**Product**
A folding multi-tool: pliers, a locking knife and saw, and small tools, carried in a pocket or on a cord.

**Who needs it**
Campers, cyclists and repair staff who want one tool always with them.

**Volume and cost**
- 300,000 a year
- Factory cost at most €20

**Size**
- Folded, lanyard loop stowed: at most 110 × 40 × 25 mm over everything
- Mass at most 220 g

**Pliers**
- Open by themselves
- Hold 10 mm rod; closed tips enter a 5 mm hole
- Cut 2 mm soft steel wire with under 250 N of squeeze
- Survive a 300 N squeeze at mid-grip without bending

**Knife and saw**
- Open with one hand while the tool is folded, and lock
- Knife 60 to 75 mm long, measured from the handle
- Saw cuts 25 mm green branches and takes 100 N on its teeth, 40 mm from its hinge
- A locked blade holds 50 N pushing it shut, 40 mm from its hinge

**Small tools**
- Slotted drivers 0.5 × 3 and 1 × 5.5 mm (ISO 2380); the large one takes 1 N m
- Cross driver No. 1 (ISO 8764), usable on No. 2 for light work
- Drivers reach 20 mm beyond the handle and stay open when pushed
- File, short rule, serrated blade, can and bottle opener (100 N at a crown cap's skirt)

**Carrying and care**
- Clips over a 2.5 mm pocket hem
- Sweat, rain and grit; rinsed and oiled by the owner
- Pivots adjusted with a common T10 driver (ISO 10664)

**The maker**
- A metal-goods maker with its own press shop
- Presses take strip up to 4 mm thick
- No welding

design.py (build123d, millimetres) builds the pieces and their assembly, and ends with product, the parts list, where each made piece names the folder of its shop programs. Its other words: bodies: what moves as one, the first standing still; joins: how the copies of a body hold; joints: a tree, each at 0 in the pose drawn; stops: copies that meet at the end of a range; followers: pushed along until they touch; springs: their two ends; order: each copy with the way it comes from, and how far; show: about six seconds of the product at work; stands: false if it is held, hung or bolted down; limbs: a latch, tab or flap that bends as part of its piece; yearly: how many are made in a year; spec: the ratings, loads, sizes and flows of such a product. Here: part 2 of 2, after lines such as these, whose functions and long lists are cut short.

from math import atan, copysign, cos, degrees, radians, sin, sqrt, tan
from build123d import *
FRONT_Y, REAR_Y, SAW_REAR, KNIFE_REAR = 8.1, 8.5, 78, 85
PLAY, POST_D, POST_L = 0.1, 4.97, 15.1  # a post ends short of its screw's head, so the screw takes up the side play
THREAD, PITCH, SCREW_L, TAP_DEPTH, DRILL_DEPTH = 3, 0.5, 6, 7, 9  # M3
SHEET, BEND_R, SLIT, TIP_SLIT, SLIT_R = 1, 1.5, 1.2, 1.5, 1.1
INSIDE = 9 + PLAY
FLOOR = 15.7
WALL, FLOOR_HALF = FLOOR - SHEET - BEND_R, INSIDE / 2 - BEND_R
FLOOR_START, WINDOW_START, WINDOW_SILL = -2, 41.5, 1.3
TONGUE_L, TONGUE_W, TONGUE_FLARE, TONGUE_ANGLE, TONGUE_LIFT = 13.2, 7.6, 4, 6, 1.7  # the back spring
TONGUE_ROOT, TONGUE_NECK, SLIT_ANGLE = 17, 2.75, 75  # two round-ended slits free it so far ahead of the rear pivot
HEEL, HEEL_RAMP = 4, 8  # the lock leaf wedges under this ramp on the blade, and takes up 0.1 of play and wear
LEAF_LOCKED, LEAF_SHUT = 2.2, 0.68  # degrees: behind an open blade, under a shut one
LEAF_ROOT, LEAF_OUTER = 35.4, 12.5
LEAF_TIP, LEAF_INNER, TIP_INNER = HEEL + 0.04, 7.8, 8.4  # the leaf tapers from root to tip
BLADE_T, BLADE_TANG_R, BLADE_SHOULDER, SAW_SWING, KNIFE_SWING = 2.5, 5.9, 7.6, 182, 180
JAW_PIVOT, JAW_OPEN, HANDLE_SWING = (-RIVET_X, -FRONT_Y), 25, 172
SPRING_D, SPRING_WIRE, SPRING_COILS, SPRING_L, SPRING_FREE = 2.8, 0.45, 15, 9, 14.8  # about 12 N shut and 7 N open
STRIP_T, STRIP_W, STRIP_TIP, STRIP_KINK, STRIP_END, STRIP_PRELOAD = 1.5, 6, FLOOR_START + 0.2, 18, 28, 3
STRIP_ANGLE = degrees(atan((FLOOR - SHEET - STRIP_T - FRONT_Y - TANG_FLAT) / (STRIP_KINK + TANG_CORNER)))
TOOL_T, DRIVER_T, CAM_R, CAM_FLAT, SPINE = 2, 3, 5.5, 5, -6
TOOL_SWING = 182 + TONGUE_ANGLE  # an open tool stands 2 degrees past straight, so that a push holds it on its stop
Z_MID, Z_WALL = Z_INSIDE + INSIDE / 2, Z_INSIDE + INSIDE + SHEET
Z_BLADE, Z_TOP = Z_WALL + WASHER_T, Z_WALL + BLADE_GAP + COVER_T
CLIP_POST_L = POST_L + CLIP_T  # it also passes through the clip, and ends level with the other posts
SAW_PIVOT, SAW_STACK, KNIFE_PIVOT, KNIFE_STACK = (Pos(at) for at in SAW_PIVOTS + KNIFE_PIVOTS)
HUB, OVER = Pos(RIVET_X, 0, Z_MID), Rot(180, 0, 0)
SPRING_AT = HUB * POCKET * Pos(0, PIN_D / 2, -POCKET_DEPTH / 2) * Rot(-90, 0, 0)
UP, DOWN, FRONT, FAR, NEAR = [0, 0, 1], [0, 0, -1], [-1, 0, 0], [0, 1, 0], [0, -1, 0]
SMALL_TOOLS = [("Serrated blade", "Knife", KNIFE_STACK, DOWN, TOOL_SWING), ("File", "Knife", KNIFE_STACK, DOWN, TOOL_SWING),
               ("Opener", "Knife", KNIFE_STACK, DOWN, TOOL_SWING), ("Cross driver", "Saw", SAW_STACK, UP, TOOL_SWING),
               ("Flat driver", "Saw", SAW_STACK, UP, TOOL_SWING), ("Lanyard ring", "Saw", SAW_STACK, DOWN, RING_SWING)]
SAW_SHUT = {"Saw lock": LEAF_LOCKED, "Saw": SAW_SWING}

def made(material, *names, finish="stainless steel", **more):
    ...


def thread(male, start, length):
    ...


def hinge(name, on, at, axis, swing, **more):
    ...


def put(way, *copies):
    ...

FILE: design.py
def springs_of(name, copy, side, rear, leaf, **more):
    """The back spring, the tang spring and the lock leaf of a handle."""
    def span(x0, x1, y0, y1, z0, z1):
        return [[x0, min(side * y0, side * y1), z0], [x1, max(side * y0, side * y1), z1]]
    root, half = rear - TONGUE_ROOT, (TONGUE_W + PLAY) / 2
    return [{"name": f"{name} back spring", "of": f"{name} handle-1",
             "box": span(root + PLAY, rear + CAM_R, WALL, FLOOR + PLAY, -half, half),
             "at": [root, side * (FLOOR - SHEET / 2), Z_MID], "axis": [0, 0, side], "range": [0, TONGUE_LIFT]},
            {"name": f"{name} tang spring", "of": f"Tang spring-{copy}", "box": span(FLOOR_START, STRIP_KINK, -STRIP_W, STRIP_W, -PLAY, STRIP_W),
             "at": [STRIP_KINK, side * (FLOOR - SHEET), Z_MID], "axis": [0, 0, -side], "range": [0, STRIP_ANGLE]},
            {"name": f"{name} lock", "of": f"{name} handle-1", "box": span(HEEL, LEAF_ROOT, LEAF_INNER - PLAY, WALL, (INSIDE - PLAY) / 2, INSIDE),
             "at": [LEAF_ROOT, side * FRONT_Y, Z_WALL - SHEET], "axis": NEAR, "range": [leaf - LEAF_LOCKED, leaf], "with": [f"Detent ball-{copy}"], **more}]


product = {
    "name": "Folding multi-tool",
    "yearly": 300000,

    "pieces": {
        **made("stainless steel 420", "Saw handle", "Knife handle", "Lower jaw", "Upper jaw", "Saw", "Knife", "Serrated blade", "File", "Opener",
               "Cross driver", "Flat driver", "Lanyard ring", "Pocket clip"),
        **made("stainless steel 304", "Saw cover", "Knife cover", "Filler ring", "Tang spacer", "Cover spacer"),
        **made("stainless steel 420", "Jaw rivet", set=True),
        **made("stainless steel 304", "Pivot screw", threads=thread(True, -SCREW_L, SCREW_L)),
        **made("stainless steel 420", "Pivot post", threads=thread(False, -POST_L, TAP_DEPTH)),
        **made("stainless steel 420", "Clip post", threads=thread(False, -CLIP_POST_L, TAP_DEPTH)),
        **made("stainless spring steel 301", "Jaw spring", "Tang spring"),
        **made("phosphor bronze", "Blade washer", finish="bronze"),
        "Floor rivet": {"bought": "RIVET 2x2.5", "material": "stainless steel 304", "finish": "stainless steel"},
        "Detent ball": {"bought": "BALL 1.5", "material": "stainless steel 420", "finish": "stainless steel"},
        "Jaw pin": {"bought": "grooved pin DIN 1473 2 x 6", "material": "stainless steel 304", "finish": "stainless steel"},
    },
    "bodies": {
        "Lower jaw": ["Lower jaw-1", "Jaw rivet-1", "Jaw spring-1"],
        "Upper jaw": ["Upper jaw-1", "Jaw pin-1"],
        "Saw handle": ["Saw handle-1", "Saw cover-1", "Pivot post-1", "Pivot post-3", "Pivot screw-1", "Pivot screw-3", "Blade washer-1",
                       "Blade washer-2", "Cover spacer-1", "Tang spacer-1", "Tang spring-1", "Floor rivet-1", "Detent ball-1", "Filler ring-1"],
        "Knife handle": ["Knife handle-1", "Knife cover-1", "Pivot post-2", "Clip post-1", "Pivot screw-2", "Pivot screw-4", "Blade washer-3",
                         "Blade washer-4", "Cover spacer-2", "Tang spacer-2", "Tang spring-2", "Floor rivet-2", "Detent ball-2", "Filler ring-2",
                         "Filler ring-3", "Pocket clip-1"],
        "Saw": ["Saw-1"],
        "Knife": ["Knife-1"],
        **{name: [f"{name}-1"] for name, *_ in SMALL_TOOLS},
    },
    "joins": [["Jaw rivet-1", "Lower jaw-1", "stake"], ["Jaw pin-1", "Upper jaw-1", "press"],
              ["Detent ball-1", "Saw handle-1", "press"], ["Detent ball-2", "Knife handle-1", "press"],
              # thread locker keeps each screw as it is set
              *[[f"Pivot screw-{k}", f"Pivot post-{k}", "glue"] for k in (1, 2, 3)], ["Pivot screw-4", "Clip post-1", "glue"]],

    "joints": [
        hinge("Upper jaw", "Lower jaw", HUB, DOWN, JAW_OPEN, after={**SAW_SHUT, "Saw handle": HANDLE_SWING, "Knife handle": HANDLE_SWING}),
        hinge("Saw handle", "Upper jaw", SAW_PIVOT, UP, HANDLE_SWING, after=SAW_SHUT, holds_by=["Tang spring-1", "Upper jaw-1"]),
        hinge("Knife handle", "Lower jaw", KNIFE_PIVOT, DOWN, HANDLE_SWING, after=SAW_SHUT, holds_by=["Tang spring-2", "Lower jaw-1"]),
        hinge("Saw", "Saw handle", SAW_PIVOT, DOWN, SAW_SWING, after={"Saw lock": LEAF_LOCKED}, holds_by=["Saw handle-1", "Saw-1"]),
        # the opening knife lifts the ball out of its dimple by itself; like the saw, it folds only while its lock is pressed
        hinge("Knife", "Knife handle", KNIFE_PIVOT, DOWN, KNIFE_SWING, after={**SAW_SHUT, "Knife lock": LEAF_SHUT},
              holds_by=["Detent ball-2", "Knife-1"]),
        *[hinge(name, f"{side} handle", at, axis, swing, after={**SAW_SHUT, f"{side} handle": 90},
                holds_by=[f"{side} handle-1", f"{name}-1"]) for name, side, at, axis, swing in SMALL_TOOLS],
    ],
    "limbs": [*springs_of("Saw", 1, 1, SAW_REAR, LEAF_LOCKED),
              *springs_of("Knife", 2, -1, KNIFE_REAR, LEAF_SHUT, after={**SAW_SHUT, "Knife": KNIFE_SWING})],
    "followers": [{"joint": spring, "between": [spring, *cams], "toward": -1} for spring, *cams in [
        ("Saw tang spring", "Upper jaw-1"), ("Knife tang spring", "Lower jaw-1"),
        *[(f"{side} back spring", *(f"{name}-1" for name, of, *_ in SMALL_TOOLS if of == side)) for side in ("Saw", "Knife")]]],

    "stops": [{"joint": joint, "at": at, "between": between} for joint, at, *between in [
        ("Upper jaw", 0, "Upper jaw-1", "Lower jaw-1"), ("Upper jaw", JAW_OPEN, "Jaw pin-1", "Lower jaw-1"),
        ("Saw handle", 0, "Saw handle-1", "Knife handle-1"), ("Saw handle", HANDLE_SWING, "Saw handle-1", "Upper jaw-1"),
        ("Knife handle", 0, "Knife handle-1", "Saw handle-1"), ("Knife handle", HANDLE_SWING, "Knife handle-1", "Lower jaw-1"),
        ("Saw", 0, "Saw-1", "Saw handle-1"), ("Saw", SAW_SWING, "Saw-1", "Saw cover-1"),
        ("Knife", 0, "Knife-1", "Knife cover-1"), ("Knife", KNIFE_SWING, "Knife-1", "Knife handle-1"),
        ("Lanyard ring", 0, "Lanyard ring-1", "Saw back spring"),
        *[(name, swing, f"{name}-1", f"{side} back spring") for name, side, *_, swing in SMALL_TOOLS[:-1]]]],
    "springs": [{"copy": "Jaw spring-1", "from": ["Lower jaw", (SPRING_AT * Pos(Z=SPRING_L)).position], "to": ["Upper jaw", SPRING_AT.position]}],
    "order": [
        {"put": ["Lower jaw-1"]},
        {"group": "pinned jaw", "steps": [{"put": ["Upper jaw-1"]}, *put(DOWN, "Jaw pin-1")]},
        # a thin blade holds the spring short while the pin goes in
        *put(UP, "Jaw spring-1", "@pinned jaw", "Jaw rivet-1"),
        # a tapered pin lines up each stack against its spring, and the post pushes the pin out
        {"group": "saw side", "steps": [{"put": ["Saw handle-1"]}, *put(UP, "Detent ball-1"), *put(NEAR, "Tang spring-1"), *put(FAR, "Floor rivet-1"),
                                        *put(NEAR, "Lanyard ring-1", "Cross driver-1", "Filler ring-1", "Flat driver-1"), *put(DOWN, "Pivot post-3")]},
        {"group": "knife side", "steps": [{"put": ["Knife handle-1"]}, *put(UP, "Detent ball-2"), *put(FAR, "Tang spring-2"), *put(NEAR, "Floor rivet-2"),
                                          *put(FAR, "Filler ring-2", "Serrated blade-1", "File-1", "Filler ring-3", "Opener-1"),
                                          *put(DOWN, "Pocket clip-1", "Clip post-1")]},
        *put(FAR, "@saw side"), *put(FRONT, "Tang spacer-1"), *put(DOWN, "Pivot post-1"),
        *put(NEAR, "@knife side"), *put(FRONT, "Tang spacer-2"), *put(DOWN, "Pivot post-2"),
        *put(UP, "Blade washer-3", "Knife-1", "Blade washer-4", "Cover spacer-2", "Knife cover-1", "Pivot screw-2", "Pivot screw-4"),
        *put(UP, "Blade washer-1", "Saw-1", "Blade washer-2", "Cover spacer-1", "Saw cover-1", "Pivot screw-1", "Pivot screw-3"),
    ],
    "show": [
        {"move": {"Saw lock": LEAF_LOCKED}, "seconds": 0.3},
        {"move": {"Saw": SAW_SWING, "Knife lock": LEAF_SHUT}, "seconds": 0.8},
        {"move": {"Knife": KNIFE_SWING, "Saw lock": LEAF_LOCKED - LEAF_SHUT}, "seconds": 0.7},
        {"move": {"Knife lock": LEAF_SHUT - LEAF_LOCKED}, "seconds": 0.2},
        {"move": {"Knife lock": LEAF_SHUT}, "seconds": 0.2},
        {"move": {"Knife": 0}, "seconds": 0.5},
        {"move": {"Knife lock": 0}, "seconds": 0.1},
        {"move": {"Saw handle": HANDLE_SWING, "Knife handle": HANDLE_SWING}, "seconds": 1.2},
        {"move": {"Upper jaw": JAW_OPEN}, "seconds": 0.4},
        {"move": {"Upper jaw": 0}, "seconds": 0.4},
        {"move": {"Upper jaw": JAW_OPEN}, "seconds": 0.4},
        {"move": {"Opener": 60, "File": 120, "Serrated blade": TOOL_SWING, "Flat driver": 60, "Cross driver": 120}, "seconds": 1},
    ],
    "stands": False,  # it is held in the hand; laid down, it leans on its clip
    "spec": {"size": [176, 33, None], "grams": 187,
             "loads": [{"joint": "Upper jaw", "newtons": 300}, {"on": "Saw-1", "newtons": 100, "way": NEAR, "at": [-40, 10, Z_BLADE + BLADE_T / 2]}]},
}
